**Product:** a three-seat research submersible, carried and launched by a ship

**Who needs it and why**
- Marine institutes want scientists to see the shelf sea floor for themselves, pick things up and bring home sediment cores.
- Sales: 2 boats a year. It is a mid-priced working tool. Cost matters, but never ahead of the crew's safety.

**Crew and dive**
- Pilot and two observers, 230 kg together. It must also dive in trim with one observer.
- Diving depth 250 m; proof test at 1.2 times that pressure.
- Cruise at 2 knots for at least 4 hours on one charge.
- Life support for three people for 72 hours, as class rules ask.
- It must be able to surface from full depth without electric power.

**Work**
- Pilot and observer watch the work ahead directly; at the surface the pilot sees nearly all round.
- A manipulator lifts 45 kg at 1.4 m from its shoulder.
- Room for at least six sediment cores.

**Ship and handling**
- At most 6.5 m long, 2.3 m wide and 2.8 m high, hatch shut, with everything fitted.
- At most 5.5 t in air, ready to dive.
- Hoisted at one point by a shackle with a 25 mm pin.
- It stands on a flat steel deck without a cradle.
- Clear way in of at least 430 mm.

**Environment and standards**
- Salt water, knocks against the ship's side, people walking on top.
- Windows to ASME PVHO-1.

**Maker**
- A small submersible yard with its own welding, machine and fitting shops. Outside firms supply castings, forgings, mouldings, plate and sheet work, plastics, hydraulics and electrical gear.

The designer's answer:

**What the sea and the ship ask**

1. **Load cases.** At 250 m the sea presses with 1,025 × 9.81 × 250 = 2.51 MPa, and 3.0 MPa in the proof test. The crane lifts about 5 t at one point; doubled for swell, that is 98 kN. The other cases are a 45 kg load far out on the arm, and a dead boat on the bottom.

**A dry room with a view**

2. **A cylinder, not a sphere.** A sphere is lighter for its depth, but one of 1.7 m for three people takes most of the 2.3 m beam and needs pressed segments, for two boats a year. At 250 m a cylinder is strong enough. It is 1,066 mm across, of 12 mm S355 plate: 2.51 × 533 / 12 = 111 MPa. Unstiffened over its 2.2 m it would buckle at about 3.6 MPa by the usual thin-shell formula, too near the test pressure. Five ring frames, at most 758 mm apart, raise that to about 11 MPa, so the plate yields first, at about 8.

3. **A dome for the bow.** A flat pane over the same 810 mm opening would have to be about 190 mm thick for the stress that a 50 mm acrylic dome has. The dome's edge bears on a cone square to its wall, with 2.51 × 545² / (545² − 495²) = 14 MPa. The seat twists the hull, so the course behind it is 30 mm thick. I estimate 210 MPa there.

4. **Tower.** It is 650 mm across, with seven windows at 45 degrees; only the place straight aft has none. An eighth is in the lid. The hatch seat leaves 480 mm clear. A 30 mm collar reinforces the hull opening, at an estimated 220 MPa. Two dogs hold the lid and can be worked from inside or outside.

**Weight low, lift high**

5. **Batteries outside.** Twenty-four lead-acid batteries weigh 672 kg and give off hydrogen. In the cabin they would take the crew's room and share its air. They lie in two dry pods under the hull, which put the weight low and, on skids, are the boat's feet. The 450 mm pods have 10 mm walls and need no frames: they buckle at about 7 MPa. A catalyst in each pod is meant to burn the hydrogen to water; whether it keeps pace with charging must be worked out before release, or the pods need purging.

6. **Floating and trimming.** Closed ballast tanks would have to stand 2.5 MPa. Saddle tanks open below see only their own height of water, so 4 mm aluminium will do. Blown, the two lift an estimated 315 kg. Foam under the hull, in the tanks and under deck and fairings makes up the lift. Fourteen of the trawl floats on the rails carry the third oxygen bottle and the last two kegs of soda lime, which make the boat about 24 kg heavier in water. Ten lead weights of 12.5 kg trim the boat, and six of them replace a missing observer. Pumping 41 l out of the trim tank gives 42 kg of lift; a 45 kg steel load weighs 39 kg in water.

7. **Up without power.** A 215 kg steel weight hangs on a toggle under the keel. A quarter turn by hand drops it, for 215 × (1 − 1,025 / 7,850) = 187 kg of lift. Dropping a pod would need cables that part. As a second way, two 42 l air bottles at 200 bar hold 16.8 m³ of free air. Blowing 0.31 m³ of tank at 26 bar takes about 8 m³.

**Moving and steering**

8. **Main drive.** At 2 knots I take 2.5 m² of frontal area and a drag coefficient of 0.8. That gives 1.1 kN, and about 2.5 kW from the batteries at 45 % efficiency. A 5.6 kW motor leaves a reserve for currents. A 5 to 1 reducer turns the propeller at 480 rpm; 5,600 / (2π × 8) = 111 N m, against the reducer's 200. The sea pushes the 40 mm shaft inward with 3.2 kN, so paired taper rollers carry it. A lip seal backs up the face seal.

9. **Rudder and bow plane.** Both have 25 mm rams at 70 bar, which pull with 2.36 kN.
   - Rudder: hard over, the ram's lever is at least 68 mm and gives 160 N m. Propeller wash of 3 m/s presses with 4.6 kPa on the 0.13 m² blade; taken 0.13 m behind the stock, that asks for about 80.
   - Plane: at 25 degrees there are still about 260 N m, against some 135 at 1.4 m/s (1 kPa on 0.45 m², taken 0.3 m ahead of the pivot). Its sheet is clear acrylic, since it stands before the dome.
   - An upright 1 kW thruster on the nose of the guard lifts or lowers the bow when there is no way on.

**Work ahead of the dome**

10. **Arm.** Hydraulic actuators hold more torque for their size than electric ones. Straight and level, the load hangs 1.64 m from the shoulder: 45 × 9.81 × 1.64 = 724 N m, against 1,000 rated. That leaves 276 for the arm itself, whose own moment I haven't worked out yet. The elbow carries 473. The jaws close sideways, to take an upright core tube; seven stand in a rack on the port rail.

11. **Lifting eye.** It is 25 mm plate, with 76 mm of metal beside its hole: 98,000 / (76 × 25) = 52 MPa. The 25 mm pin is loose in the 48 mm hole and bears on a narrow line, by Hertz's formula with about 2,300 MPa, far past the plate's yield. The hole must get a bush that fits the pin, for 98,000 / (25 × 25) = 157 MPa, and the eye then needs a proof lift.

**What passes the hull**

12. **Cables, oil and gas.**
    - Cables pass in screwed connectors, eight in the crown, two in the keel and one in the tower.
    - Each of eight pipes has its own boss, with a valve screwed straight into it.
    - The hydraulic power pack is outside, so no oil passes the hull.
    - Steel pipes stop short of the swinging rams, and slack hoses go on. The arm and camera head have free loops.
    - Either of two stop buttons cuts every drive. A reserve battery keeps the scrubber, telephone and alarms alive.

13. **Air for 72 hours.** I reckon 28 l of oxygen an hour for each person, about what class rules do. A dive of four hours and 72 hours after it take 3 × 28 × 76 = 6,384 l. Two 15 l bottles at 200 bar would hold only 6,000 l; three hold 9,000. The third lies under the tail cone and feeds through the port bottle's valve. The crew can give off as much carbon dioxide. Six kegs of soda lime and the scrubber's charge, 55 kg at 110 l/kg, would take up 6,050 l; with eight kegs it is 72 kg and 7,920 l.

**Bought parts:** motors, reducer, bearings, seals, cylinders, actuators, valves, bottles, batteries, lamps, cameras, instruments and connectors.

**Making two boats a year**
- Hull and tank plates are cut flat and rolled or bent, so they need no dies.
- Pressure heads are spun; frames, lugs and brackets are cut from plate.
- The large sealing faces are machined after welding, since welding pulls them out of true.
- Shafts, bosses and seal housings are turned.
- Propeller blades are investment-cast for their twist, then welded to a turned hub.
- Hood and tail fairing are ASA sheet formed hot; foam is routed from slabs.

**Assembly and service**
1. Weld the hull and everything on it but the stern rail with its struts, the arm base and the upper guard, which are welded on later; machine the seats; paint.
2. Fit shaft, seals and propeller from aft.
3. Bring motor, valves, floor and panels in through the bow.
4. Hang the drop weight; slide in the battery trays; close the pods.
5. Fit hatch, dome and windows.
6. Add tanks, foam, fairings, rudder, upper guard, plane, thruster, arm and lower guard. Weigh and trim.

The motor comes out through the bow once the dome is off and the cabin fittings in its way are out. Charging needs no pod opened, but before a tray can be drawn, the lower guard must come off and the arm must be moved aside; to port the core rack must come off too, and to starboard the arm's hoses must be moved aside.

**Check against the brief**
- Depth 250 m and proof test: to be tested; by estimate the collar is the hull's most stressed place.
- Crew of two or three in trim: to be tested by weighing.
- 2 knots for 4 hours: to be tested. The 21.6 kWh of the 120 V supply would last 8 hours on paper, less in the cold or with lamps and pump running.
- 72 hours: oxygen and soda lime are enough on paper, even after a four-hour dive, and still to be tested; how long the reserve battery runs the scrubber has to be worked out, and it must last as long. At 3 × 28 = 84 l an hour the oxygen lasts 9,000 / 84 = 107 hours and the soda lime 7,920 / 84 = 94. With one bottle lost, 6,000 l last 71 hours. But two bottles share the port pipe: if that is lost, 3,000 l last only 36, so the third bottle must get a pipe and hull valve of its own.
- Surfacing without power: met with the arm free, 187 kg; missed if the arm is caught.
- View: met round the tower, with seven windows 45 degrees apart, except straight aft. Ahead, pilot and observer share the 810 mm dome opening; their sight lines to the claw have to be drawn with both in place.
- 45 kg at 1.4 m: not shown yet. The load takes 45 × 9.81 × 1.4 = 618 N m of the shoulder's 1,000, and the arm's own moment must stay within the other 382; the slew joint's bearings and the claw's grip are to be tested. At full reach the boat lies an estimated 14 degrees bow down.
- Six cores: met, seven.
- Size: met, 5.67 m long, 2.04 m over the floats, 2.46 m to the aerial's tip, against 6.5, 2.3 and 2.8.
- Mass: met by calculation, 4.9 t against 5.5, and still to be weighed.
- Hoisting: the pin passes, but the eye needs its bush before the lift is tested. Standing on deck: met, on two skids.
- Way in: met, 480 mm against 430.
- PVHO-1: seats follow it; the windows are still to be certified.
- Salt water, knocks, people on top: there are anodes, rails and treads, but the anodes' life, the deck's load and a knock on the rails and the floats outside them have to be calculated.
- Cost: not costed.

The arm has two weak spots. I accept for simplicity that it has no wrist roll. But it also cannot be cast off if it is caught, which could hold the crew on the bottom: before the yard starts, it must get a release that parts arm and hoses, worked by hand from the cabin. Still to be worked out are a joint at the arm's base that carries the full load and yet parts under it, a way to part the nine hoses, and a sealed hand shaft through the hull. The model doesn't have this release.

design.py (build123d, millimetres) builds the pieces and their assembly, and ends with product, the parts list, where each made piece names the folder of its shop programs. Part 1 of 7:

FILE: design.py
"""X is to port, y aft, z up; the skids stand on z = 0."""
import math
from collections import namedtuple
from functools import cache

from build123d import *


STEEL, STAINLESS, ALLOY, SHEET_ALLOY = "structural steel S355", "stainless steel 316", "aluminium 6061-T6", "aluminium 5052-H32"
UP, DOWN, AFT, FORE, PORT, STARBOARD = (0, 0, 1), (0, 0, -1), (0, 1, 0), (0, -1, 0), (1, 0, 0), (-1, 0, 0)
SIDES = (1, -1)  # port, starboard
PITCH = {3: 0.5, 4: 0.7, 5: 0.8, 6: 1, 8: 1.25, 10: 1.5, 12: 1.75, 16: 1.5, 20: 2.5, 24: 3}  # every M16 is the fine thread that unions, valves and connectors have, as in ISO 9974
CLEARANCE = {3: 3.4, 4: 4.5, 5: 5.5, 6: 6.6, 8: 9, 10: 11, 12: 13.5, 16: 17.5}
TAP_DRILL = {3: 2.5, 4: 3.3, 5: 4.2, 6: 5, 8: 6.8, 10: 8.5, 12: 10.2, 16: 14.5, 20: 17.5}

SLIP, ROOT_GAP = 0.3, 0.15  # a boss in the hole that it is welded into; a formed piece against its seam
FACE_STOCK, BORE_STOCK = 3, 0.4  # left on a sealing face and in a sealing bore until the piece is welded in
SMALL_BOSS_D, SMALL_BOSS_H = 40, 25  # for a connector, a valve or a bolt through a pressure wall

# Pressure hull
AXIS_Z, HULL_R, HULL_T = 800, 533, 12  # plate thickness
HULL_IN = HULL_R - HULL_T
SEAT_Y, SEAT_T, SEAT_BORE = 20, 60, 810
SEAT_COURSE, SEAT_COURSE_T = 120, 30  # a thick course takes the twist of the dome's seat: 210 MPa at 250 m
FORE_COURSE, AFT_COURSE = 1050, 1150  # courses of half shells, to suit the cutting table
HULL_Y = SEAT_Y + SEAT_T + SEAT_COURSE
GIRTH_Y = HULL_Y + FORE_COURSE
CONE_Y, STERN_Y, CONE_END_R = GIRTH_Y + AFT_COURSE, 3440, 115
CONE_SLOPE = (HULL_IN - CONE_END_R) / (STERN_Y - HULL_T - CONE_Y)
FRAME_Y, FRAME_T, FRAME_IN, FLOOR_Z = (470, 1243, 1620, 2000, 2375), 15, 470, 440
DOME_R, DOME_T, DOME_ANGLE, DOME_RING_T, DOME_BOLT_R, DOME_BOLTS = 545, 50, 57, 20, 474, 24
DOME_SINK, DOME_RECESS_R, DOME_CORD, DOME_SEAL_SINK = 10.5, 460, 8, 3.5  # its outer corner lies this deep in the seat, with 3 of room to swell, under an O-ring
PENETRATOR_D, PENETRATOR_BOLT_R, PENETRATOR_TOP = 150, 62, HULL_R + 22
PENETRATOR_Y, PENETRATOR_ANGLES, KEEL_BOSS_ANGLES = 300, (40, 140), (282, 258)  # degrees up from port; the batteries' connectors in the keel lie under a lid at the pilot's feet
HULL_VALVE_Y, HULL_VALVE_ANGLES, HULL_BOSS_H = {"sea": 660, "blow": 790, "air": 1330, "oxygen": 1460}, (6, 174), 35  # each pipe has its own boss and valve, at the crew's elbow
RELEASE_Y, RELEASE_BOSS_D, WEIGHT, WEIGHT_TOP = 1450, 60, (500, 580, 100), 245  # drop weight of 215 kg
EYE_Y, EYE_Z = 1470, 1530

# Tower and hatch
TOWER_Y, TOWER_R, TOWER_T, TOWER_TOP = 865, 325, 10, 1850
COLLAR_T, COLLAR_TOP, COLLAR_DROP = 30, 1400, 70
TOWER_BOSS_AT = [(75, 1480), (105, 1480), (105, 1560)]  # degrees from port toward aft, z: relief valve, equalising valve, connector
VIEWPORT_Z, VIEWPORT_D, VIEWPORT_FACE, VIEWPORT_DEPTH, VIEWPORT_BOLT_R = 1685, 220, 331, 44, 100
VIEWPORT_ANGLES = range(-225, 46, 45)
PANE_D, PANE_T, GASKET_T, VIEWPORT_RING_T = 180, 25, 1.5, 6
HATCH_BORE, HATCH_SEAT_T, HATCH_RING_T, HATCH_R, HATCH_T, HATCH_RISE = 480, 37, 27, 305, 10, 124
HATCH_Z = TOWER_TOP + HATCH_SEAT_T
HATCH_TOP = HATCH_Z + HATCH_RING_T + HATCH_RISE + HATCH_T
HATCH_SEAL_D, HATCH_CORD = 547, 5
HINGE_Y, HINGE_Z, HINGE_PIN_D, HINGE_HALF, HINGE_SLOPE, HATCH_SWING = 515, 1950, 25, 178, 16, 100
HINGE_PLATE_AT, HINGE_PLATE_T, STOP_BAR_D = 42, 8, 16
SPRING_WIDE, SPRING_DEEP, SPRING_COILS, SPRING_PITCH, SPRING_PRELOAD, SPRING_X = 10, 8, 13, 10.5, 104, 9.2
DOG_X, DOG_T, DOG_NOSE, DOG_TAIL, DOG_TAIL_ANGLE, DOG_SWING, SPINDLE_D = 205, 20, 60, 180, 135, 90, 20

# Battery pods
POD_X, POD_R, POD_T, POD_Y, POD_LENGTH, SKID = 590, 225, 10, 110, 2620, (60, 40)
POD_Z, POD_END = SKID[1] + POD_R, POD_Y + POD_LENGTH
POD_RING_D, POD_BORE, POD_RING_T, CAP_RING_T, TAIL_RING_T, CAP_T, POD_SEAL_D = 464, 410, 17, 12, 10, 8, 440
CAP_Y = POD_Y - POD_RING_T - CAP_RING_T
BAND_T, FORE_BAND, AFT_BAND = 3, (115, 160), (2190, 100)  # y, width
ANODE_Y, ANODE_ANGLE = (490, 1130, 1770, 2410), 48
BATTERY, BATTERIES, TRAY_END, TRAY_LENGTH, TRAY_DROP = (306, 173, 225), 12, 2690, 2275, 124  # BCI group 27; the trays lie aft to trim the boat
POD_SOCKET_Y = (305, 360)  # main lead and charging socket, on the inboard side within reach of the mouth
BOTTLE_X, BOTTLE_Z, BOTTLE_D, BOTTLE_Y, BOTTLE_LENGTH, STRAP_Y = 640, 620, 229, 215, 1330, (440, 1370)
PACK_Y, PACK_LENGTH, PACK_STRAP_Y = 1660, 340, (1700, 1880)  # the hydraulic power pack lies behind the port air bottle
OXYGEN_Y, OXYGEN_ANGLES, OXYGEN_OFF, OXYGEN_D, OXYGEN_LENGTH, OXYGEN_STRAP_AT = 2440, (-14, 194, 270), 110, 171, 850, (320, 620)  # along the tail cone, their axes that far off it; the third lies under it
BRACE_Y, BRACE_W, BRACE_T, BRACE_FOOT_ANGLE, BRACE_SHIN = 550, 90, 8, 30, 135

# Saddle tanks and fairings
TANK_Y, TANK_END, TANK_T, TANK_HALF, TANK_FOOT, DECK_Z, SHOULDER_R, LEAN = 450, 1790, 4, 750, 890, 1430, 112, 2
CHANNEL_HALF, TANK_WALL_X, BULKHEAD_T, FAIRING_T = 110, 347, 6, 5
LIP_Y, LIP_R, SCOOP_Z, HUMP, TAIL_END = -106, 555, 1190, 62, 3280
TAIL_TAPER_Y, TAIL_R = 1820, 245  # where the tail begins to draw in, and its radius at the end
TAB_Z, TAB_REACH, TANK_BOLTS = (1020, 1270), 18, [(610, 935), (685, 935)]
STAY_Y, STAY_Z, STAY_T, STAY_PAD, STAY_LEAN = 2002, (925, 1210), 12, (16, 25), (11, 3)  # the fairing draws in by these angles there, aft and upward
TREAD_X, TREAD_W, TREAD_Y, TREAD_END, SHORT_TREAD = (200, 390, 555), 95, 500, 1770, 590
VENT_X, VENT_Y, VENT_STEM_Z, VENT_PAD = 192, 476, 115, (80, 54)
AFT_VENT_AT = (472, 1750)  # with a vent at each end, a tank floods at any trim
BUOY_Y, BUOY_Z, BUOY_LENGTH, BUOY_HALF, BUOY_T, POST_Y = 2200, 1424, 345, 120, 4, (2034, 2240, 2385)

# Buoyancy. With 230 kg of crew, three trim weights fore, one aft and 41 l in its trim tank, which takes 50, the boat weighs what it displaces, 4.9 t, and lies level, its weight 76 below its lift. Six more weights
#   stand in for a missing observer. The water is pumped out for the claw's 45 kg; the weights, moved aft, and the observers, by 0.4 m, then level the boat with the arm parked. The blown saddle tanks lift 315 kg.
SLAB, SLAB_PITCH, KEEL_FOAM_HALF, KEEL_FOAM_Z, TAIL_FOAM_Y, TANK_FOAM_AT = 80, 81, 480, 35, 1832, (520, 1180)
FORE_HOOD_FOAM, AFT_HOOD_FOAM = (135, SLAB), (377, 60)  # y, thickness; the cables run between them
TANK_SLABS = [(0, 0), (0, 1), (0, 2), (600, 0), (600, 1)]  # how far aft, and which layer
KEEL_FOAM_Y = [*range(420, RELEASE_Y - WEIGHT[1] // 2 - SLAB, SLAB_PITCH), *range(RELEASE_Y + WEIGHT[1] // 2 + 10, AFT_BAND[0] - SLAB, SLAB_PITCH), *range(sum(AFT_BAND) - 30, CONE_Y, SLAB_PITCH)]
TAIL_SLAB_Y = [[y + SLAB_PITCH * k for k in slabs] for y, slabs in ((TAIL_FOAM_Y, (0, 1)), (STAY_Y + 10, (0, 1)), (STAY_Y + 10, (2, 3, 4)))]  # three shapes, from fore to aft

# Rails and guards
RAIL_X, RAIL_Z, RAIL_D, RAIL_Y, RAIL_END, STERN_RAIL_Y = 790, 815, 60, -265, 2700, 4160
GUARD_Z, GUARD_D, GUARD_R, GUARD_JOINT, GUARD_CORNER, GUARD_NOSE, BEAM_END = 1100, 50, 150, -520, -1020, -1480, 290
TUBE_WALL = 4
LOW_GUARD_X, LOW_GUARD_AT, LOW_GUARD_SLOPE, LOW_GUARD_REACH, LOW_GUARD_TAIL = POD_X + POD_R + BAND_T + 15 + GUARD_D / 2, (195, 250), 2, 785, 155
PANEL_Y, PANEL_LENGTH, PANEL_H, PANEL_T, LASHING_Y = 900, 880, 190, 25, (950, 1150, 1410, 1580, 1690)
FLOAT_D, FLOAT_OFF = 170, 153
FLOATS = [(2190, 88), (2400, 100), (2609, 128), (2843, 128), (3065, 128), (2915, 20), (3096, 237), (2360, 196), (2098, 231),
          *[(y, 20) for y in (1830, 2010, 2245, 2420, 2595, 3120, 3295)]]  # y, degrees round the rail from outboard; this last row carries the third oxygen bottle and two of the kegs
WHITE_FLOATS = (0, 1, 5, 7, 8)
RACK_AT, RACK_Z, CORE_D, CORE_LENGTH, POLE_X, POLE_D = (600, -335), 170, 60, 410, 700, 28

# Bow plane, thruster, cameras
PLANE_Y, PLANE_Z, PLANE_TILT, PLANE_HALF, PLANE_REACH, PLANE_TAIL, RIM_D = -280, 1162, 6, 690, 380, 290, 25
PLANE_LEVER, RAM_LENGTH, RAM_STROKE, RAM_X = 125, 330, 108, -770  # the ends of the stroke stop the plane at 25 and the rudder at 36 degrees
THRUSTER_Y, THRUSTER_Z, THRUSTER_D, THRUSTER_BORE, BARREL_TOP, NOSE_H, DUCT_Z = -1238, 902, 140, 121, 335, 125, 468
POST_AT, HEAD_TOP, TILT_AT, TILT_DOWN = (480, -1050), 890, (-1150, 770), 20
PAN_SWING, TILT_SWING = 60, 45  # each way

# Stern gear
PROP_Y, PROP_R, PROP_PITCH, HUB_D, HUB_LENGTH, BLADES = 3620, 330, 420, 100, 90, 3
RING_Y, RING_W, RING_R, RING_T = 3630, 60, 370, 8
BOSS_Y, BOSS_LENGTH, BOSS_D, BOSS_BORE, BOSS_BOLT_R = 3300, 150, 190, 100, 76
SHAFT_Y, SHAFT_LENGTH, REDUCTION = 3245, 500, 5
RUDDER_Y, STOCK_D, RUDDER_FOOT, TOP_PLATE_Z, TILLER, TILLER_Z, FIN_T = 3850, 25, 440, 1232, 90, 1183, 15  # the tiller leaves 3 of end play under the upper bush

# Manipulator, parked across the bow
ARM_X, ARM_Y, ARM_Z, YOKE, UPPER_ARM = -820, -350, 620, 155, 570
SLEW_ANGLE, UPPER_ARM_ANGLE, FOREARM_ANGLE = -6, -45, -5
ACTUATOR_D, ACTUATOR_W, ACTUATOR_FOOT, FOOT_T, FLANGE_BOLT_R, END_PLATE_T = 120, 100, 70, 14, 35, 15
CHEEK_R, CHEEK_T, YOKE_W = 55, 12, 84  # 38 MPa at the welds when an actuator stalls
LINK, LINK_WALL, LINK_START, FOREARM_END, GUIDE_X = (100, 70), 5, 75, 500, (380, 480)
SLIDER, SLIDER_START, SLIDER_END, EXTENSION = 50, 78, 535, 300
JAW_PIVOT, JAW_LENGTH, JAW_T, JAW_SLOT, CROSSHEAD, CLAW_STROKE = 681, 170, 12, 20, 613, 42  # 178 between the tips

# Cabin
FLOOR_T, FLOOR_HALF, FLOOR_Y, FLOOR_LENGTH, BEARER_Y = 8, 290, 100, 2290, 110
CABIN_Z, SWITCHBOARD_Y, TRIM_TANK_Y, TRIM_TANK_R, TRIM_TANK_T, TRIM_TANK_LENGTH = FLOOR_Z + FLOOR_T, 1680, 1980, 175, 8, 560
TRIM_WEIGHT, TRIM_RACK_X, TRIM_RACK_Y, TRIM_RACK_Z, TRIM_STACKS = (120, 230, 41), 361, (320, 1495), 500, (4, 1)  # a rack fore and aft on each side, stacked as for a crew of two


# ---------------------------------------------------------------- Features

Drilling = namedtuple("Drilling", "at along d depth tap thread ream", defaults=(0, 0, 0))


def sin(degrees):
    return math.sin(math.radians(degrees))


def cos(degrees):
    return math.cos(math.radians(degrees))


def tan(degrees):
    return math.tan(math.radians(degrees))


def polar(radius, count, start=0.0):
    return [(radius * cos(start + 360 * k / count), radius * sin(start + 360 * k / count)) for k in range(count)]


def grid(xs, ys):
    return [(x, y) for x in xs for y in ys]


def on_face(spots, z):
    return [(*spot, z) for spot in spots]


def drilled(d, mouths, through, along=DOWN, reamed=False):
    """Plain holes through a wall of that thickness."""
    return [Drilling(at, along, round(d - 0.3 * reamed, 1), through + 0.3 * d + 1.5, ream=d * reamed) for at in mouths]


def tapped(m, mouths, thread, along=DOWN, through=False):
    """Threads of that depth, with room for the tap's lead beyond them."""
    thread += 2.5 * PITCH[m] * through
    return [Drilling(at, along, TAP_DRILL[m], round(thread + 2 * PITCH[m] + 0.3 * TAP_DRILL[m], 1), m, thread) for at in mouths]


def drill(holes):
    """Takes the holes, with their drill points, out of the part that is being built."""
    tools = []
    for h in holes:
        r, wide = h.d / 2, (h.tap or h.ream or h.d) / 2
        shoulder = h.depth - 0.3 * h.d
        side = [(wide, h.thread), (r, h.thread), (r, shoulder)] if h.tap else [(wide, shoulder)]
        section = Face(Wire.make_polygon([(x, 0, z) for x, z in [(0, -3), (wide, -3), *side, (0, h.depth)]]))
        tools.append(Plane(h.at, z_dir=h.along) * Solid.revolve(section, 360, Axis.Z))
    if tools:
        add(tools, mode=Mode.SUBTRACT)


def path(points, closed=False):
    """Lines and arcs through points (x, y), or (x, y, radius) where a corner is rounded."""
    spots, turns = [Vector(p[0], p[1]) for p in points], []
    for k, (p, here) in enumerate(zip(points, spots)):
        if len(p) < 3:
            turns.append((here, None, here))
            continue
        back, ahead = (spots[k - 1] - here).normalized(), (spots[(k + 1) % len(spots)] - here).normalized()
        half = back.get_angle(ahead) / 2
        turns.append((here + back * (p[2] / tan(half)), here + (back + ahead).normalized() * (p[2] / sin(half) - p[2]), here + ahead * (p[2] / tan(half))))
    edges = []
    for k, (start, middle, end) in enumerate(turns):
        if middle is not None:
            edges.append(Edge.make_three_point_arc(start, middle, end))
        following = turns[(k + 1) % len(turns)][0]
        if (closed or k + 1 < len(turns)) and (following - end).length > 1e-4:
            edges.append(Edge.make_line(end, following))
    return edges


def beside(points, distance):
    """The same path, moved to its left."""
    spots = [Vector(p[0], p[1]) for p in points]
    lefts = [Vector(0, 0, 1).cross(b - a).normalized() for a, b in zip(spots, spots[1:])]
    moved = []
    for p, here, before, after in zip(points, spots, [lefts[0], *lefts], [*lefts, lefts[-1]]):
        there = here + (before + after) * (distance / (1 + before.dot(after)))
        moved.append((there.X, there.Y, *(r - distance * math.copysign(1, before.cross(after).Z) for r in p[2:])))
    return moved


def outline(*points):
    with BuildSketch() as sketch:
        add(Face(Wire(path(points, closed=True))))
    return sketch.sketch


def band(points, thickness):
    """The section of a sheet that lies to the left of a path."""
    return outline(*points, *beside(points, thickness)[::-1])


def annulus(outside, inside):
    with BuildSketch() as sketch:
        Circle(outside / 2)
        if inside:
            Circle(inside / 2, mode=Mode.SUBTRACT)
    return sketch.sketch


def oblong(x0, x1, y0, y1, r=0):
    return outline(*[(x, y, r) if r else (x, y) for x, y in ((x0, y0), (x1, y0), (x1, y1), (x0, y1))])


def plate(sketch, thickness, holes=()):
    with BuildPart() as part:
        extrude(sketch, thickness, dir=UP)
        drill(holes)
    return part.part


def turned(*profile, holes=()):
    """A piece round z, from its half section (r, z)."""
    section = Plane.XZ * outline(*profile)
    with BuildPart() as part:
        revolve(section, Axis.Z)
        drill(holes)
    return part.part


def spun(mandrel, thickness, hole):
    """A head over a mandrel (r, z), with a centre hole."""
    section = Plane.XZ * band(mandrel, -thickness)
    with BuildPart() as part:
        revolve(section, Axis.Z)
        if hole:
            Cylinder(hole / 2, 4 * thickness, mode=Mode.SUBTRACT)
    return part.part


def folded(profile, thickness, width, holes=()):
    """Sheet bent to a profile (x, z), from y = 0 to its width."""
    section = Plane.XZ * band(profile, thickness)
    with BuildPart() as part:
        extrude(section, width, dir=AFT)
        drill(holes)
    return part.part


def rolled(radius, thickness, width, angle=360):
    """Plate rolled round z to an inside radius, from +x on."""
    section = Plane.XZ * oblong(radius, radius + thickness, 0, width)
    with BuildPart() as part:
        revolve(section, Axis.Z, angle)
    return part.part


def sawn(d, wall, length, mitres=(0, 0), holes=()):
    """Round tube or bar along z; a mitre moves that end along z with x."""
    section, over = annulus(d, wall and d - 2 * wall), d * any(mitres)
    with BuildPart() as part:
        extrude(Pos(0, 0, -over) * section, length + 2 * over)
        if over:
            for z, mitre, keep in zip((0, length), mitres, (Keep.TOP, Keep.BOTTOM)):
                split(bisect_by=Plane((0, 0, z), z_dir=(-sin(mitre), 0, cos(mitre))), keep=keep)
        drill(holes)
    return part.part


def bent(points, d, wall=0, holes=(), closed=False):
    """Tube, wire or cord along a flat path."""
    line = Wire(path(points, closed))
    section = Plane(line @ 0, z_dir=line % 0) * annulus(d, wall and d - 2 * wall)
    with BuildPart() as part:
        sweep(section, line)
        drill(holes)
    return part.part


def rod(a, b, d):
    return Solid.make_cylinder(d / 2, (Vector(b) - Vector(a)).length, Plane(a, z_dir=Vector(b) - Vector(a)))


def block(x0, x1, y0, y1, z0, z1, r=0):
    return plate(Pos(0, 0, z0) * oblong(x0, x1, y0, y1, r), z1 - z0)


def hexagon(across, z0, z1):
    return plate(Pos(0, 0, z0) * outline(*polar(across / 2 / cos(30), 6)), z1 - z0)


def unit(*solids, less=(), holes=()):
    """The outside of a part, from plain solids."""
    with BuildPart() as part:
        for solid in solids:
            add(solid)
        for solid in less:
            add(solid, mode=Mode.SUBTRACT)
        drill(holes)
    return part.part


def opening(d, radius, angle, z):
    """The edge (degrees, z) of a hole in a rolled shell, through which a round piece stands radially."""
    return [(angle + math.degrees(math.asin(x / radius)), z + y) for x, y in polar(d / 2 + 0.1, 48)]


def wrapped(edge, radius):
    return Wire([Edge.make_spline([(radius * cos(a), radius * sin(a), z) for a, z in edge], periodic=True, parameters=list(range(len(edge) + 1)))])


def cut_in_the_flat(shell, edges, radius, thickness):
    """What is cut before rolling has its wall square to the plate all round."""
    shell = shell.solid()
    for edge in edges:
        wall = Face.make_surface_from_curves(*[wrapped(edge, r).edge() for r in (radius - 5, radius + thickness + 5)])
        shell = max(shell.split(wall, keep=Keep.ALL), key=lambda piece: piece.volume)
    return unit(shell)


def across(y, x=0.0, z=0.0):
    """A sketch (x, z) stands across the boat; the piece's z points forward."""
    return Pos(x, y, z) * Rot(90, 0, 0)


def aftward(y, x=0.0, z=0.0):
    return Pos(x, y, z) * Rot(-90, 0, 0)


def lengthwise(x, y=0.0, z=0.0):
    """A sketch (y, z) stands along the boat; the piece's z points to port."""
    return Pos(x, y, z) * Plane.YZ.location


def facing(at, way, x=None):
    return Plane(at, x_dir=x, z_dir=way).location


def both_sides(y, thickness):
    """A plate across the boat from y aft, and its twin turned over to starboard."""
    return [across(y + thickness), Pos(0, y, 0) * Rot(0, 0, 180) * Rot(90, 0, 0)]


def at_holes(places, holes, lift=0.0):
    """Where screws stand over the holes of the pieces at those places."""
    return [place * facing(Vector(h.at) - Vector(h.along) * lift, -Vector(h.along)) for place in places for h in holes]


def cone_radius(y):
    return HULL_IN - CONE_SLOPE * (y - CONE_Y) + HULL_T * math.hypot(1, CONE_SLOPE)


# ---------------------------------------------------------------- Standard parts

@cache
def cap_screw(m, length):  # ISO 4762
    head, key = {3: (5.5, 2.5), 4: (7, 3), 5: (8.5, 4), 6: (10, 5), 8: (13, 6), 10: (16, 8), 12: (18, 10)}[m]
    return unit(rod((0, 0, -length), (0, 0, 0), m), rod((0, 0, 0), (0, 0, m), head), less=[hexagon(key, 0.45 * m, m)])


@cache
def set_screw(m, length):  # ISO 4026
    return unit(rod((0, 0, -length), (0, 0, 0), m), less=[hexagon(m / 2, -0.6 * m, 0)])


@cache
def hex_bolt(m, length):  # ISO 4017
    across_flats, high = {8: (13, 5.3), 10: (16, 6.4), 12: (18, 7.5)}[m]
    return unit(rod((0, 0, -length), (0, 0, 0), m), hexagon(across_flats, 0, high))


@cache
def nut(m, across_flats, high):
    return unit(hexagon(across_flats, 0, high), less=[rod((0, 0, 0), (0, 0, high), m)])


@cache
def lock_nut(m):  # ISO 7040
    across_flats, body, high = {8: (13, 6.8, 9.2), 10: (16, 8.4, 11.4), 12: (18, 10.8, 14.4), 24: (36, 21.5, 28.7)}[m]
    return unit(hexagon(across_flats, 0, body), rod((0, 0, body), (0, 0, high), 0.9 * across_flats), less=[rod((0, 0, 0), (0, 0, high), m)])


@cache
def washer(bore, outside, thickness):
    return plate(annulus(outside, bore), thickness)


@cache
def grooved_pin(d, length):  # ISO 8740; drawn over its ridges, which bite into the hole
    return plate(annulus(d + 0.08, 0), length)


@cache
def dowel(d, length):  # ISO 2338, m6
    return plate(annulus(d + 0.01, 0), length)


def band_clamp(d, wide=32):
    lug = min(30, d / 5)
    return unit(rolled(d / 2, 2, wide), Rot(0, 0, 30) * block(d / 2 + 1, d / 2 + 12, -lug, lug, wide / 4, wide * 3 / 4))


@cache
def o_ring(bore, cord):
    with BuildPart() as part:
        Torus((bore + cord) / 2, cord / 2)
    return part.part


@cache
def shoulder_screw(length):  # ISO 7379, 12 with M10
    return unit(rod((0, 0, 0), (0, 0, 9), 18), rod((0, 0, -length), (0, 0, 0), 11.96), rod((0, 0, -length - 10), (0, 0, -length), 10), less=[hexagon(6, 4, 9)])


# ---------------------------------------------------------------- Pressure hull

def hull_valve_openings(aft_edge, course):
    return [opening(SMALL_BOSS_D, HULL_IN, a, aft_edge - y) for y in HULL_VALVE_Y.values() if 0 < aft_edge - y < course for a in HULL_VALVE_ANGLES]


HULL_OPENINGS = {  # in each plate's own frame: z runs forward from its aft edge
    "fore crown": [opening(2 * TOWER_R, HULL_IN, 90, GIRTH_Y - TOWER_Y), *[opening(PENETRATOR_D, HULL_IN, a, GIRTH_Y - PENETRATOR_Y) for a in PENETRATOR_ANGLES], *hull_valve_openings(GIRTH_Y, FORE_COURSE)],
    "aft crown": hull_valve_openings(CONE_Y, AFT_COURSE),
    "fore keel": [opening(SMALL_BOSS_D, HULL_IN, a - 180, GIRTH_Y - PENETRATOR_Y) for a in KEEL_BOSS_ANGLES],
    "aft keel": [opening(RELEASE_BOSS_D, HULL_IN, 90, CONE_Y - RELEASE_Y)],
}


def hull_plate(course, openings):
    return cut_in_the_flat(rolled(HULL_IN, HULL_T, course, 180), openings, HULL_IN, HULL_T)


def make_fore_crown_plate():
    return hull_plate(FORE_COURSE, HULL_OPENINGS["fore crown"])


def make_aft_crown_plate():
    return hull_plate(AFT_COURSE, HULL_OPENINGS["aft crown"])


def make_fore_keel_plate():
    return hull_plate(FORE_COURSE, HULL_OPENINGS["fore keel"])


def make_aft_keel_plate():
    return hull_plate(AFT_COURSE, HULL_OPENINGS["aft keel"])


def make_seat_course():
    return rolled(HULL_R - SEAT_COURSE_T, SEAT_COURSE_T, SEAT_COURSE, 180)


FLOOR_SCREW_X, WALL_PANEL_ANGLES, WALL_PANEL_R, WALL_PANEL_PITCH = 265, (25, 155, -8, 188, 90, 122), 493, 150
MONITOR_BOLTS = [(s * 40, WALL_PANEL_R) for s in SIDES]
WALL_PANELS = [Rot(0, 0, a) * Pos(WALL_PANEL_R, 0, FRAME_T) * Rot(0, 0, -90) for a in WALL_PANEL_ANGLES]
FRAME_HOLES = [*tapped(6, [(x * FLOOR_SCREW_X, FLOOR_Z - AXIS_Z, FRAME_T / 2) for x in SIDES], 15, FORE),
               *tapped(6, [tuple((at * Pos(x * WALL_PANEL_PITCH / 2, 0, 0)).position) for at in WALL_PANELS for x in SIDES], FRAME_T, through=True),
               *drilled(CLEARANCE[6], on_face(MONITOR_BOLTS, FRAME_T), FRAME_T)]


def make_ring_frame():
    with BuildPart() as frame:
        with BuildSketch():
            Circle(HULL_IN)
            Circle(FRAME_IN, mode=Mode.SUBTRACT)
            with Locations((0, FLOOR_Z - AXIS_Z)):  # the web that bears the floor
                Rectangle(2 * HULL_R, HULL_R, align=(Align.CENTER, Align.MAX))
            Circle(HULL_IN - 0.05, mode=Mode.INTERSECT)
            with Locations((-110, -430), (110, -430)):  # cable ways
                Circle(40, mode=Mode.SUBTRACT)
        extrude(amount=FRAME_T)
        drill(FRAME_HOLES)
    return frame.part


BEARER_HOLES = FRAME_HOLES[:2]


def make_floor_bearer():  # under the floor's fore end, where the observer kneels
    inside = HULL_R - SEAT_COURSE_T
    with BuildSketch() as sketch:
        Circle(inside - 0.05)
        add(oblong(-FLOOR_HALF - 40, FLOOR_HALF + 40, -HULL_R, FLOOR_Z - AXIS_Z), mode=Mode.INTERSECT)
        with Locations((0, -inside)):  # the bilge drains through it
            Circle(30, mode=Mode.SUBTRACT)
    return plate(sketch.sketch, FRAME_T, BEARER_HOLES)


CONE_MANDREL = [(0, 0), (CONE_END_R, 0, 25), (HULL_IN, STERN_Y - HULL_T - CONE_Y)]


def make_tail_cone():
    return spun(CONE_MANDREL, HULL_T, BOSS_D + SLIP)


DOME_SEAT_HOLES = tapped(10, on_face(polar(DOME_BOLT_R, DOME_BOLTS, 7.5), SEAT_T), 25)
DOME_RING_HOLES = drilled(CLEARANCE[10], on_face(polar(DOME_BOLT_R, DOME_BOLTS, 7.5), DOME_RING_T), DOME_RING_T)
DOME_EDGE_R, DOME_EDGE_RISE = DOME_R * sin(DOME_ANGLE), DOME_T * cos(DOME_ANGLE)
DOME_FOOT = (DOME_R - DOME_T) * cos(DOME_ANGLE)  # from the centre of the sphere to the inner corner
SEAT_FILLET = 3  # left by the ball mill


def seat_depth(r):
    """How far the seat's cone lies under its face."""
    return DOME_SINK + (DOME_EDGE_R - r) / tan(DOME_ANGLE)


def make_dome_seat():  # a ground cone square to the dome's wall, 1.025 times past its inner corner, to ASME PVHO-1
    low, high = (SEAT_T - seat_depth(r) for r in (SEAT_BORE / 2, DOME_RECESS_R))
    return turned((SEAT_BORE / 2, 0), (HULL_R, 0), (HULL_R, SEAT_T), (DOME_RECESS_R, SEAT_T), (DOME_RECESS_R, high, SEAT_FILLET), (SEAT_BORE / 2, low), holes=DOME_SEAT_HOLES)


def make_dome():  # a spherical sector; its whole edge bears on the greased seat, with 14 MPa at 250 m. Draped over a raised tool, it is thinnest at that edge and thicker toward the pole: the wall is even here
    sector = outline((0, -DOME_FOOT), (DOME_R * tan(DOME_ANGLE), DOME_R - DOME_FOOT), (0, DOME_R - DOME_FOOT))
    with BuildPart() as dome:
        with BuildSketch(Plane.XZ):
            with Locations((0, -DOME_FOOT)):
                Circle(DOME_R)
                Circle(DOME_R - DOME_T, mode=Mode.SUBTRACT)
            add(sector, mode=Mode.INTERSECT)
        revolve(axis=Axis.Z)
    return dome.part


def make_dome_ring():  # presses the O-ring into the corner between dome and seat, and so holds the dome
    return plate(annulus(984, 902), DOME_RING_T, DOME_RING_HOLES)


PENETRATOR_BOSS_HOLES = tapped(8, on_face(polar(PENETRATOR_BOLT_R, 6), 0), 18)
PENETRATOR_HOLES = drilled(CLEARANCE[8], on_face(polar(PENETRATOR_BOLT_R, 6), 15), 15)
CONNECTOR_HOLES = tapped(16, on_face(polar(24, 4, 45), 15), 35, through=True)


PENETRATOR_BORE, PENETRATOR_DEPTH = 90, 50


def penetrator_boss_blank(stock=BORE_STOCK):
    r, bore = PENETRATOR_D / 2, PENETRATOR_BORE / 2
    return turned((bore - stock, -PENETRATOR_DEPTH), (r - 1, -PENETRATOR_DEPTH), (r, 1 - PENETRATOR_DEPTH), (r, -1), (r - 1, 0), (bore + 1, 0), (bore - stock, -2 - 2 * stock))


def make_penetrator_boss():
    return unit(penetrator_boss_blank(0), holes=PENETRATOR_BOSS_HOLES)


def make_penetrator_plate():  # the spigot carries an O-ring 85 x 3
    r = PENETRATOR_D / 2
    return turned((0, -20), (44, -20), (44.95, -18), (44.95, -12), (42.6, -12), (42.6, -8), (44.95, -8), (44.95, 0), (r, 0), (r, 14), (r - 1, 15), (0, 15), holes=PENETRATOR_HOLES + CONNECTOR_HOLES)


def make_connector():  # keyed wet-mate plug on an M16 x 1.5 bulkhead socket
    return unit(rod((0, 0, -42), (0, 0, 0), 16), hexagon(22, 0, 8), turned((0, 8), (11, 8), (11, 30), (7, 42), (0, 42)))


def make_union(stud_length=42):  # the long stud takes a nut and a second pipe behind a wall
    return unit(rod((0, 0, -stud_length), (0, 0, 0), 16), hexagon(22, 0, 10), rod((0, 0, 10), (0, 0, 26), 14), hexagon(19, 26, 42))


PORT_STUD, HULL_VALVE_OUTLET = 12, lengthwise(0, 0, 28)
HULL_BOSS_HOLE = tapped(16, [(0, 0, HULL_BOSS_H)], HULL_BOSS_H, through=True)


def make_hull_boss():  # a port M16 x 1.5 to ISO 9974-1 in each end: the union outside, the valve inside
    return small_boss(HULL_BOSS_HOLE, HULL_BOSS_H)


def make_hull_valve():  # screwed straight into its boss, so that no pipe lies between it and the sea; a quarter turn of the lever shuts it
    outlet = HULL_VALVE_OUTLET * unit(rod((0, 0, 0), (0, 0, 26), 14), hexagon(19, 26, 42))
    return unit(rod((0, 0, -PORT_STUD), (0, 0, 0), 16), hexagon(27, 0, 10), block(-16, 16, -16, 16, 10, 46, 3), outlet, rod((0, 0, 46), (0, 0, 58), 10), block(-70, 9, -9, 9, 58, 64, 6))


def make_lift_eye():  # takes a shackle with a 25 mm pin
    high = EYE_Z - AXIS_Z - HULL_R
    with BuildPart() as eye:
        extrude(outline((-200, 0), (250, 0), (250, 30), (62, high - 70, 80), (62, high + 62, 60), (-62, high + 62, 60), (-62, high - 70, 80), (-200, 30)), 25, dir=UP)
        with Locations((0, high)):
            Cylinder(24, 60, mode=Mode.SUBTRACT)
    return eye.part


RELEASE_BOSS_H, RELEASE_BUSH_D, RELEASE_BUSH_H, BUSH_FLANGE = 78, 36, 16, 2
RELEASE_LAND_D, RELEASE_SEAT_DEPTH = 30.4, RELEASE_BUSH_H + 0.5


def release_boss_blank(stock=BORE_STOCK):
    r, seat, land, h, deep = RELEASE_BOSS_D / 2, RELEASE_BUSH_D / 2, RELEASE_LAND_D / 2, RELEASE_BOSS_H, RELEASE_SEAT_DEPTH
    return turned((seat + 0.5, 0), (r - 1, 0), (r, 1), (r, h - 1), (r - 1, h), (seat + 0.5, h), (seat - stock, h - 1 - 2 * stock), (seat - stock, h - deep), (land + 1, h - deep), (land - stock, h - deep - 3 - 3 * stock),
                  (land - stock, deep), (seat - stock, deep), (seat - stock, 1 + 2 * stock))


def make_release_boss():  # a bush in each end; the land between them takes the O-ring and stays 0.2 clear of the shaft
    return release_boss_blank(0)


def make_release_bush():  # the upper one's flange is the thrust washer under the shaft's collar
    bore, r = 15.08, RELEASE_BUSH_D / 2 + 0.04
    return turned((bore, -RELEASE_BUSH_H), (r - 0.5, -RELEASE_BUSH_H), (r, 1 - RELEASE_BUSH_H), (r, 0), (24, 0), (24, BUSH_FLANGE), (bore + 0.7, BUSH_FLANGE), (bore, 0))


RELEASE_CLIP_Z, RELEASE_BOSS_Z, RELEASE_SEAL_Z, RELEASE_HANDLE_Z = 13.25, 17, 55, 170  # above the weight
TOGGLE_D, TOGGLE_LENGTH, HANGER, HANGER_T, WEIGHT_BORE = 16, 70, 150, 12, 130
RELEASE_HANDLE_D, RELEASE_HANDLE_LENGTH = 12, 200
RELEASE_HOLES = drilled(RELEASE_HANDLE_D, [(15, 0, RELEASE_HANDLE_Z)], 30, STARBOARD, reamed=True) + drilled(TOGGLE_D, [(15, 0, -TOGGLE_D / 2)], 30, STARBOARD, reamed=True)


def make_release_shaft():  # a quarter turn brings its toggle under the slot of the weight's hanger; its collar hangs on the upper bush, and a circlip holds it against the sea once the weight is gone
    clip, seal, collar, top = RELEASE_CLIP_Z, RELEASE_SEAL_Z, RELEASE_BOSS_Z + RELEASE_BOSS_H + BUSH_FLANGE, RELEASE_HANDLE_Z + 15
    return turned((0, -32), (13, -32), (15, -28), (15, clip - 0.05), (14.3, clip - 0.05), (14.3, clip + 1.55), (15, clip + 1.55), (15, seal - 2), (12.7, seal - 2), (12.7, seal + 2), (15, seal + 2),
                  (15, collar), (22, collar), (22, collar + 12), (15, collar + 12), (15, top - 1), (14, top), (0, top), holes=RELEASE_HOLES)


def make_release_handle():  # a bar through the shaft, welded on both sides
    return sawn(RELEASE_HANDLE_D, 0, RELEASE_HANDLE_LENGTH)


def make_release_clip():  # DIN 471, 30 x 1.5
    return unit(washer(28.6, 36, 1.5), block(-7, 7, 15, 19.5, 0, 1.5, 1), less=[block(-1, 1, 0, 20, 0, 1.5)])


HANGER_BOLTS = grid((-58, 58), (-58, 58))
WEIGHT_HOLES = drilled(CLEARANCE[10], on_face(HANGER_BOLTS, 0), WEIGHT[2], UP)
GUIDE_PIN_D, GUIDE_PIN_AT, GUIDE_PIN_IN = 20, [(0, s * 240) for s in SIDES], 15
WEIGHT_GUIDE_HOLES = drilled(GUIDE_PIN_D + 2, on_face(GUIDE_PIN_AT, WEIGHT[2]), WEIGHT[2])
HANGER_HOLES = tapped(10, on_face(HANGER_BOLTS, HANGER_T), HANGER_T, through=True)


def make_drop_weight():
    with BuildSketch() as sketch:
        RectangleRounded(WEIGHT[0], WEIGHT[1], 60)
        Circle(WEIGHT_BORE / 2, mode=Mode.SUBTRACT)
    return plate(sketch.sketch, WEIGHT[2], WEIGHT_HOLES + WEIGHT_GUIDE_HOLES)


def make_weight_guide():  # keeps the weight from turning with the toggle; short and tapered, so that it cannot jam
    r, top = GUIDE_PIN_D / 2, AXIS_Z - HULL_R - ROOT_GAP - WEIGHT_TOP + GUIDE_PIN_IN
    return turned((0, 0), (r - 3, 0), (r, 7), (r, top), (0, top))


def make_weight_hanger():  # bronze on a stainless toggle: they neither rust nor gall together
    with BuildSketch() as sketch:
        RectangleRounded(HANGER, HANGER, 12)
        RectangleRounded(34, TOGGLE_LENGTH + 10, 8, mode=Mode.SUBTRACT)
    return plate(sketch.sketch, HANGER_T, HANGER_HOLES)


def against_hull(shape, *rounds):
    """A sketch across the boat, less the hull and other round things (x, z, radius) that it is welded to."""
    with BuildSketch() as sketch:
        add(shape)
        for x, z, r in ((0, AXIS_Z, HULL_R), *rounds):
            with Locations((x, z)):
                Circle(r + 0.02, mode=Mode.SUBTRACT)
    return sketch.sketch


CHOCK_AT, CHOCK_T, WEIGHT_PAD, WEIGHT_PAD_X, PAD_SQUEEZE = 190, 12, (30, 10), 200, 1
CHOCK_Z = WEIGHT_TOP + WEIGHT_PAD[1] - PAD_SQUEEZE


def make_weight_chock():  # no steel touches the weight: it hangs between the horns, under the rubber pads
    half = WEIGHT[0] / 2 + 3
    shape = outline((-half - 30, 215), (-half - 8, 215), (-half, WEIGHT_TOP - 10), (-half, CHOCK_Z), (half, CHOCK_Z), (half, WEIGHT_TOP - 10), (half + 8, 215), (half + 30, 215), (half + 30, 380), (-half - 30, 380))
    return plate(against_hull(shape), CHOCK_T)


def make_weight_pad():  # the four press with 1 kN, and with 2 kN if the chocks are welded 1 too low
    return plate(oblong(-WEIGHT_PAD[0] / 2, WEIGHT_PAD[0] / 2, -CHOCK_T / 2, CHOCK_T / 2), WEIGHT_PAD[1])


def make_keel_foam():  # it spreads out under the pods
    room = POD_R + BAND_T + 2
    with BuildSketch() as sketch:
        add(against_hull(oblong(-KEEL_FOAM_HALF, KEEL_FOAM_HALF, KEEL_FOAM_Z, 385, 10)))
        with Locations(*[(s * POD_X, POD_Z + POD_R) for s in SIDES]):
            SlotCenterToCenter(2 * POD_R, 2 * room, rotation=90, mode=Mode.SUBTRACT)
    return plate(sketch.sketch, SLAB)


BAY_Y = (max(y for y in KEEL_FOAM_Y if y < RELEASE_Y) + SLAB, min(y for y in KEEL_FOAM_Y if y > RELEASE_Y))
BAY_FOAM_X = POD_X - POD_R - 1 - SLAB


def make_bay_foam():  # beside the drop weight, 34 clear of it
    return plate(oblong(*BAY_Y, KEEL_FOAM_Z, 345), SLAB)


# ---------------------------------------------------------------- Tower and hatch

TOWER_IN = TOWER_R - TOWER_T
TOWER_H, COLLAR_IN = TOWER_TOP - COLLAR_TOP, TOWER_R - COLLAR_T
TOWER_OPENINGS = [opening(d, TOWER_IN, (a - 90) % 360, z - TOWER_TOP)  # 0 degrees is aft, at the seam
                  for d, a, z in [*[(VIEWPORT_D, a, VIEWPORT_Z) for a in VIEWPORT_ANGLES], *[(SMALL_BOSS_D, *at) for at in TOWER_BOSS_AT]]]
COLLAR_FOOT = [(a, AXIS_Z + math.sqrt((HULL_R - HULL_T / 2) ** 2 - ((TOWER_R - COLLAR_T / 2) * sin(a)) ** 2) - COLLAR_DROP - COLLAR_TOP) for a in range(0, 360, 5)]


def make_tower_shell():
    return cut_in_the_flat(Pos(0, 0, -TOWER_H) * rolled(TOWER_IN, TOWER_T, TOWER_H), TOWER_OPENINGS, TOWER_IN, TOWER_T)


def make_tower_collar():  # a thick nozzle through the hull, with the tower butt-welded on top: 220 MPa at the opening at 250 m
    return cut_in_the_flat(Pos(0, 0, -300) * rolled(COLLAR_IN, COLLAR_T, 300), [COLLAR_FOOT], COLLAR_IN, COLLAR_T)


def make_cabin_valve():  # a cap outside the tower and a knurled stem inside; either works the valve
    return unit(turned((0, -52), (6.5, -52), (6.5, -25), (8, -25), (8, 0), (12, 0), (12, 10), (28, 10), (28, 30, 8), (0, 30)), hexagon(27, 0, 10))


VIEWPORT_BOLTS = polar(VIEWPORT_BOLT_R, 12, 15)
VIEWPORT_SEAT_HOLES = tapped(6, on_face(VIEWPORT_BOLTS, 0), 16)
VIEWPORT_RING_HOLES = drilled(CLEARANCE[6], on_face(VIEWPORT_BOLTS, VIEWPORT_RING_T), VIEWPORT_RING_T)


VIEWPORT_THROAT = 124  # the pane's small face is 1.05 times as wide


def viewport_seat_blank(stock=BORE_STOCK):
    r, throat, mouth = VIEWPORT_D / 2, VIEWPORT_THROAT / 2, PANE_D / 2 - stock
    return turned((throat + 10, -VIEWPORT_DEPTH), (r - 1, -VIEWPORT_DEPTH), (r, 1 - VIEWPORT_DEPTH), (r, -1), (r - 1, 0), (mouth, 0), (throat, throat - mouth), (throat, 11 - VIEWPORT_DEPTH))


def make_viewport_seat():  # 90 degree cone to ASME PVHO-1
    return unit(viewport_seat_blank(0), holes=VIEWPORT_SEAT_HOLES)


def make_viewport_pane():
    return turned((0, -PANE_T), (PANE_D / 2 - PANE_T - 0.02, -PANE_T), (PANE_D / 2 - 1.02, -1), (PANE_D / 2 - 1.02, 0), (0, 0))


def make_viewport_gasket():  # 2 thick, squeezed to 1.5
    with BuildSketch() as sketch:
        add(annulus(VIEWPORT_D - 2, 168))
        with Locations(*VIEWPORT_BOLTS):
            Circle(3.2, mode=Mode.SUBTRACT)
    return plate(sketch.sketch, 2)


def make_viewport_ring():
    return plate(annulus(228, 168), VIEWPORT_RING_T, VIEWPORT_RING_HOLES)


SEAL_GROOVE = (6.6, 4.2)  # the cord, of 50 Shore, is squeezed 16 % by 2 kN

EAR_Y, COAMING_R = 545 - TOWER_Y, 260
HATCH_SEAT_HOLES = drilled(6.6, on_face(polar(HATCH_BORE / 2 + 11, 4, 45), HATCH_SEAT_T + FACE_STOCK), HATCH_SEAT_T + FACE_STOCK)  # inside the seal; they hold it on the router


def faced(blank, thickness, island_r, groove=None):
    """A ring that is faced to a thickness outside a radius, with a groove (mean diameter, width, depth) for an O-ring."""
    with BuildPart() as ring:
        add(blank)
        extrude(Pos(0, 0, thickness) * annulus(1000, 2 * island_r), FACE_STOCK, mode=Mode.SUBTRACT)
        if groove:
            extrude(Pos(0, 0, thickness) * annulus(groove[0] + groove[1], groove[0] - groove[1]), -groove[2], mode=Mode.SUBTRACT)
    return ring.part


def hatch_seat_blank():
    with BuildSketch() as sketch:
        Circle(TOWER_R)
        with Locations((0, EAR_Y)):
            Rectangle(2 * HINGE_HALF + 14, 100, align=(Align.CENTER, Align.MIN))
        Circle(HATCH_BORE / 2, mode=Mode.SUBTRACT)
    return plate(sketch.sketch, HATCH_SEAT_T + FACE_STOCK)


def make_hatch_seat():  # the plate's own face stays as a low coaming inside the seal
    return unit(faced(hatch_seat_blank(), HATCH_SEAT_T, COAMING_R, (HATCH_SEAL_D, *SEAL_GROOVE)), holes=HATCH_SEAT_HOLES)


DOG_SPOTS, DOG_EAR_R = [(s * DOG_X, 0) for s in SIDES], HATCH_BORE / 2 - 2
COAMING_GROOVE = (DOG_EAR_R + COAMING_R + 3, COAMING_R + 3 - DOG_EAR_R, FACE_STOCK + 0.5)  # across the ears
DOG_PILOT_HOLES, DOG_EAR_HOLES = (drilled(d, on_face(DOG_SPOTS, HATCH_RING_T + FACE_STOCK), HATCH_RING_T + FACE_STOCK) for d in (9, SPINDLE_D + 2))


def hatch_ring_blank():
    with BuildSketch() as sketch:
        Circle(HATCH_R)
        with Locations((0, EAR_Y + 3)):
            Rectangle(2 * HINGE_HALF - 26, 100, align=(Align.CENTER, Align.MIN))
        Circle(COAMING_R + 2, mode=Mode.SUBTRACT)
        with Locations(*[(s * (DOG_X + 28), 0) for s in SIDES]):  # ears for the dogs
            SlotOverall(120, 64)
    return plate(sketch.sketch, HATCH_RING_T + FACE_STOCK)


def make_hatch_ring():  # drawn with its sealing face up
    return unit(faced(hatch_ring_blank(), HATCH_RING_T, DOG_EAR_R, COAMING_GROOVE), holes=DOG_EAR_HOLES)


HATCH_MANDREL = [(0, 0), (165, 0, 180), (HATCH_R - 17, 72, 40), (HATCH_R - 17, HATCH_RISE)]


GLAND_D, GLAND_H = 40, 128
GLAND_HOLES = drilled(GLAND_D, on_face(DOG_SPOTS, -HATCH_T), 60, UP)


def make_hatch_dish():
    return unit(spun(HATCH_MANDREL, HATCH_T, VIEWPORT_D + SLIP), holes=GLAND_HOLES)


def on_slope(along, above, opened=0):
    """A point (y, z) from the hinge, given along and above the hinge plate."""
    angle = HINGE_SLOPE + opened
    return (along * cos(angle) - above * sin(angle), along * sin(angle) + above * cos(angle))


STOP_BAR_AT = on_slope(-6 - STOP_BAR_D / 2, HINGE_PLATE_AT + HINGE_PLATE_T / 2, HATCH_SWING)  # the plate's front edge meets it when the hatch is open
CATCH_AT, CATCH_STROKE = (17, 29), 10  # the hole in the cheek that the catch enters when the hatch is open
CATCH_SPOT, CHEEK_X, HINGE_SCREW_AT = on_slope(*CATCH_AT, HATCH_SWING), HINGE_HALF - 18.5, (50, 150)
HINGE_HOLE = drilled(HINGE_PIN_D + 0.1, [(0, 0, 12)], 12, reamed=True)
HINGE_LUG_HOLES = HINGE_HOLE + drilled(STOP_BAR_D + 0.2, [(*STOP_BAR_AT, 12)], 12) + tapped(16, [(*CATCH_SPOT, 12)], 12, through=True)
HINGE_CHEEK_HOLES = [*HINGE_HOLE, *drilled(8.5, [(*on_slope(*CATCH_AT), 12)], 12),
                     *tapped(6, [(*on_slope(along, HINGE_PLATE_AT), 6) for along in HINGE_SCREW_AT], 15, (*on_slope(0, -1), 0))]


def make_hinge_lug():
    ear, foot = TOWER_Y + EAR_Y - HINGE_Y, TOWER_TOP - HINGE_Z
    return plate(outline((ear, foot), (ear, 26, 24), (-48, 26, 22), (-62, -42, 18), (5, foot)), 12, HINGE_LUG_HOLES)


def make_hinge_cheek():
    foot = HATCH_Z + HATCH_RING_T - HINGE_Z
    return plate(outline((-24, -24, 22), (35, foot), (80, foot), (85, 10), (150, 64), on_slope(180, HINGE_PLATE_AT), on_slope(0, HINGE_PLATE_AT), (-24, 10, 20)), 12, HINGE_CHEEK_HOLES)


def make_catch_case():
    return unit(rod((0, 0, -12), (0, 0, 0), 16), hexagon(19, 0, 8), rod((0, 0, 8), (0, 0, 24), 16), less=[rod((0, 0, -12), (0, 0, 24), 8.1), rod((0, 0, 14 - CATCH_STROKE), (0, 0, 18), 12.1)])


def make_catch_pin():
    return turned((0, -12), (3.2, -12), (4, -11), (4, 14), (6, 14), (6, 18), (4, 18), (4, 24 + CATCH_STROKE), (15, 28 + CATCH_STROKE), (15, 40 + CATCH_STROKE, 5), (0, 40 + CATCH_STROKE))


HINGE_PLATE_HOLES = [*tapped(8, [(0, 110, HINGE_PLATE_T), (-135, 20, HINGE_PLATE_T)], HINGE_PLATE_T, through=True),  # transducer, aerial
                     *drilled(CLEARANCE[6], on_face(grid((-CHEEK_X, CHEEK_X), HINGE_SCREW_AT), HINGE_PLATE_T), HINGE_PLATE_T)]


def make_hinge_plate():
    half = HINGE_HALF - 13
    return plate(outline((-half, -6), (half, -6), (half, 190, 20), (100, 245, 20), (-100, 245, 20), (-half, 190, 20)), HINGE_PLATE_T, HINGE_PLATE_HOLES)


HINGE_PIN_HOLES = tapped(8, [(0, 0, 2 * HINGE_HALF)], 22) + tapped(8, [(0, 0, 0)], 22, UP)


def make_hinge_washer():
    return washer(8.4, 36, 3)


def make_hinge_pin():
    return sawn(HINGE_PIN_D, 0, 2 * HINGE_HALF, holes=HINGE_PIN_HOLES)


def make_hatch_stop_bar():
    return sawn(STOP_BAR_D, 0, 2 * HINGE_HALF)


HINGE_COLLAR_T, ARBOR_D, ARBOR_LENGTH = 8, 35, 149


def make_hinge_collar():  # between the springs
    return washer(HINGE_PIN_D + 0.4, 56, HINGE_COLLAR_T)


def make_spring_arbor():
    return sawn(ARBOR_D, 4.5, ARBOR_LENGTH)


SPRING_R, SPRING_LEG, SPRING_LEG_ANGLE = round(-STOP_BAR_AT[0] - (STOP_BAR_D + SPRING_DEEP) / 2, 1), 55, 30
SPRING_LENGTH = SPRING_PITCH * (SPRING_COILS + (90 - SPRING_LEG_ANGLE) / 360)
SPRING_REACH = (HINGE_PLATE_AT - (SPRING_R + SPRING_DEEP / 2) * cos(SPRING_LEG_ANGLE - HINGE_SLOPE)) / sin(SPRING_LEG_ANGLE - HINGE_SLOPE)
SPRING_ROOT = Vector(-SPRING_R * sin(SPRING_LEG_ANGLE), SPRING_R * cos(SPRING_LEG_ANGLE), 0)
SPRING_TIPS = (Vector(-SPRING_R, -SPRING_LEG, SPRING_LENGTH), SPRING_ROOT + Vector(cos(SPRING_LEG_ANGLE), sin(SPRING_LEG_ANGLE)) * SPRING_REACH)


def make_port_hatch_spring():  # flat wire, 78 N m and 825 MPa when shut; its outer leg bears on the stop bar, its inner one under the hinge plate; the coils are drawn as a ring
    w, d = SPRING_WIDE / 2, SPRING_DEEP / 2
    coil = turned((SPRING_R - d, -w - 0.1), (SPRING_R + d, -w - 0.1), (SPRING_R + d, SPRING_LENGTH + w + 0.1), (SPRING_R - d, SPRING_LENGTH + w + 0.1))
    return unit(coil, block(-SPRING_R - d, d - SPRING_R, -SPRING_LEG, 0, SPRING_LENGTH - w, SPRING_LENGTH + w), Rot(0, 0, SPRING_LEG_ANGLE) * block(0, SPRING_REACH, SPRING_R - d, SPRING_R + d, -w, w))


def make_starboard_hatch_spring():
    spring = make_port_hatch_spring()
    with BuildPart() as part:
        add(spring.mirror(Plane.XY))
    return part.part


HANDLE_SLOPE, HANDLE_SPREAD, HANDLE_H, HANDLE_D = 24, 26, 68, 12  # its feet stand square on the dish, where that has this slope
HANDLE_WAY = Vector(sin(HANDLE_SLOPE) * sin(HANDLE_SPREAD), sin(HANDLE_SLOPE) * cos(HANDLE_SPREAD), cos(HANDLE_SLOPE))
DISH_CURVE = path(beside(HATCH_MANDREL, -HATCH_T))[1]
HANDLE_R = DISH_CURVE.arc_center.X + DISH_CURVE.radius * sin(HANDLE_SLOPE)
HANDLE_FOOT = Vector(HANDLE_R * sin(HANDLE_SPREAD), HANDLE_R * cos(HANDLE_SPREAD), DISH_CURVE.radius * (cos(HANDLE_SLOPE) - 1))
HANDLE_HALF = HANDLE_FOOT.X + HANDLE_H * HANDLE_WAY.X / math.hypot(HANDLE_WAY.Y, HANDLE_WAY.Z)
HANDLE_PATH = [(-HANDLE_FOOT.X, 0), (-HANDLE_HALF, HANDLE_H, 36), (HANDLE_HALF, HANDLE_H, 36), (HANDLE_FOOT.X, 0)]


def make_hatch_handle():
    return bent(HANDLE_PATH, HANDLE_D)


DOG_POST_D, DOG_PLAY = 60, 0.2
DOG_POST_LENGTH = HATCH_SEAT_T - FACE_STOCK - DOG_PLAY
DOG_PIN_D, DOG_HUB_R, DOG_STOP_R = 8, 15, 22
DOG_STOP_AT = (-DOG_PIN_D / 2, -DOG_STOP_R)  # a pin in the post: the dog's heel meets it when shut, its tail when open
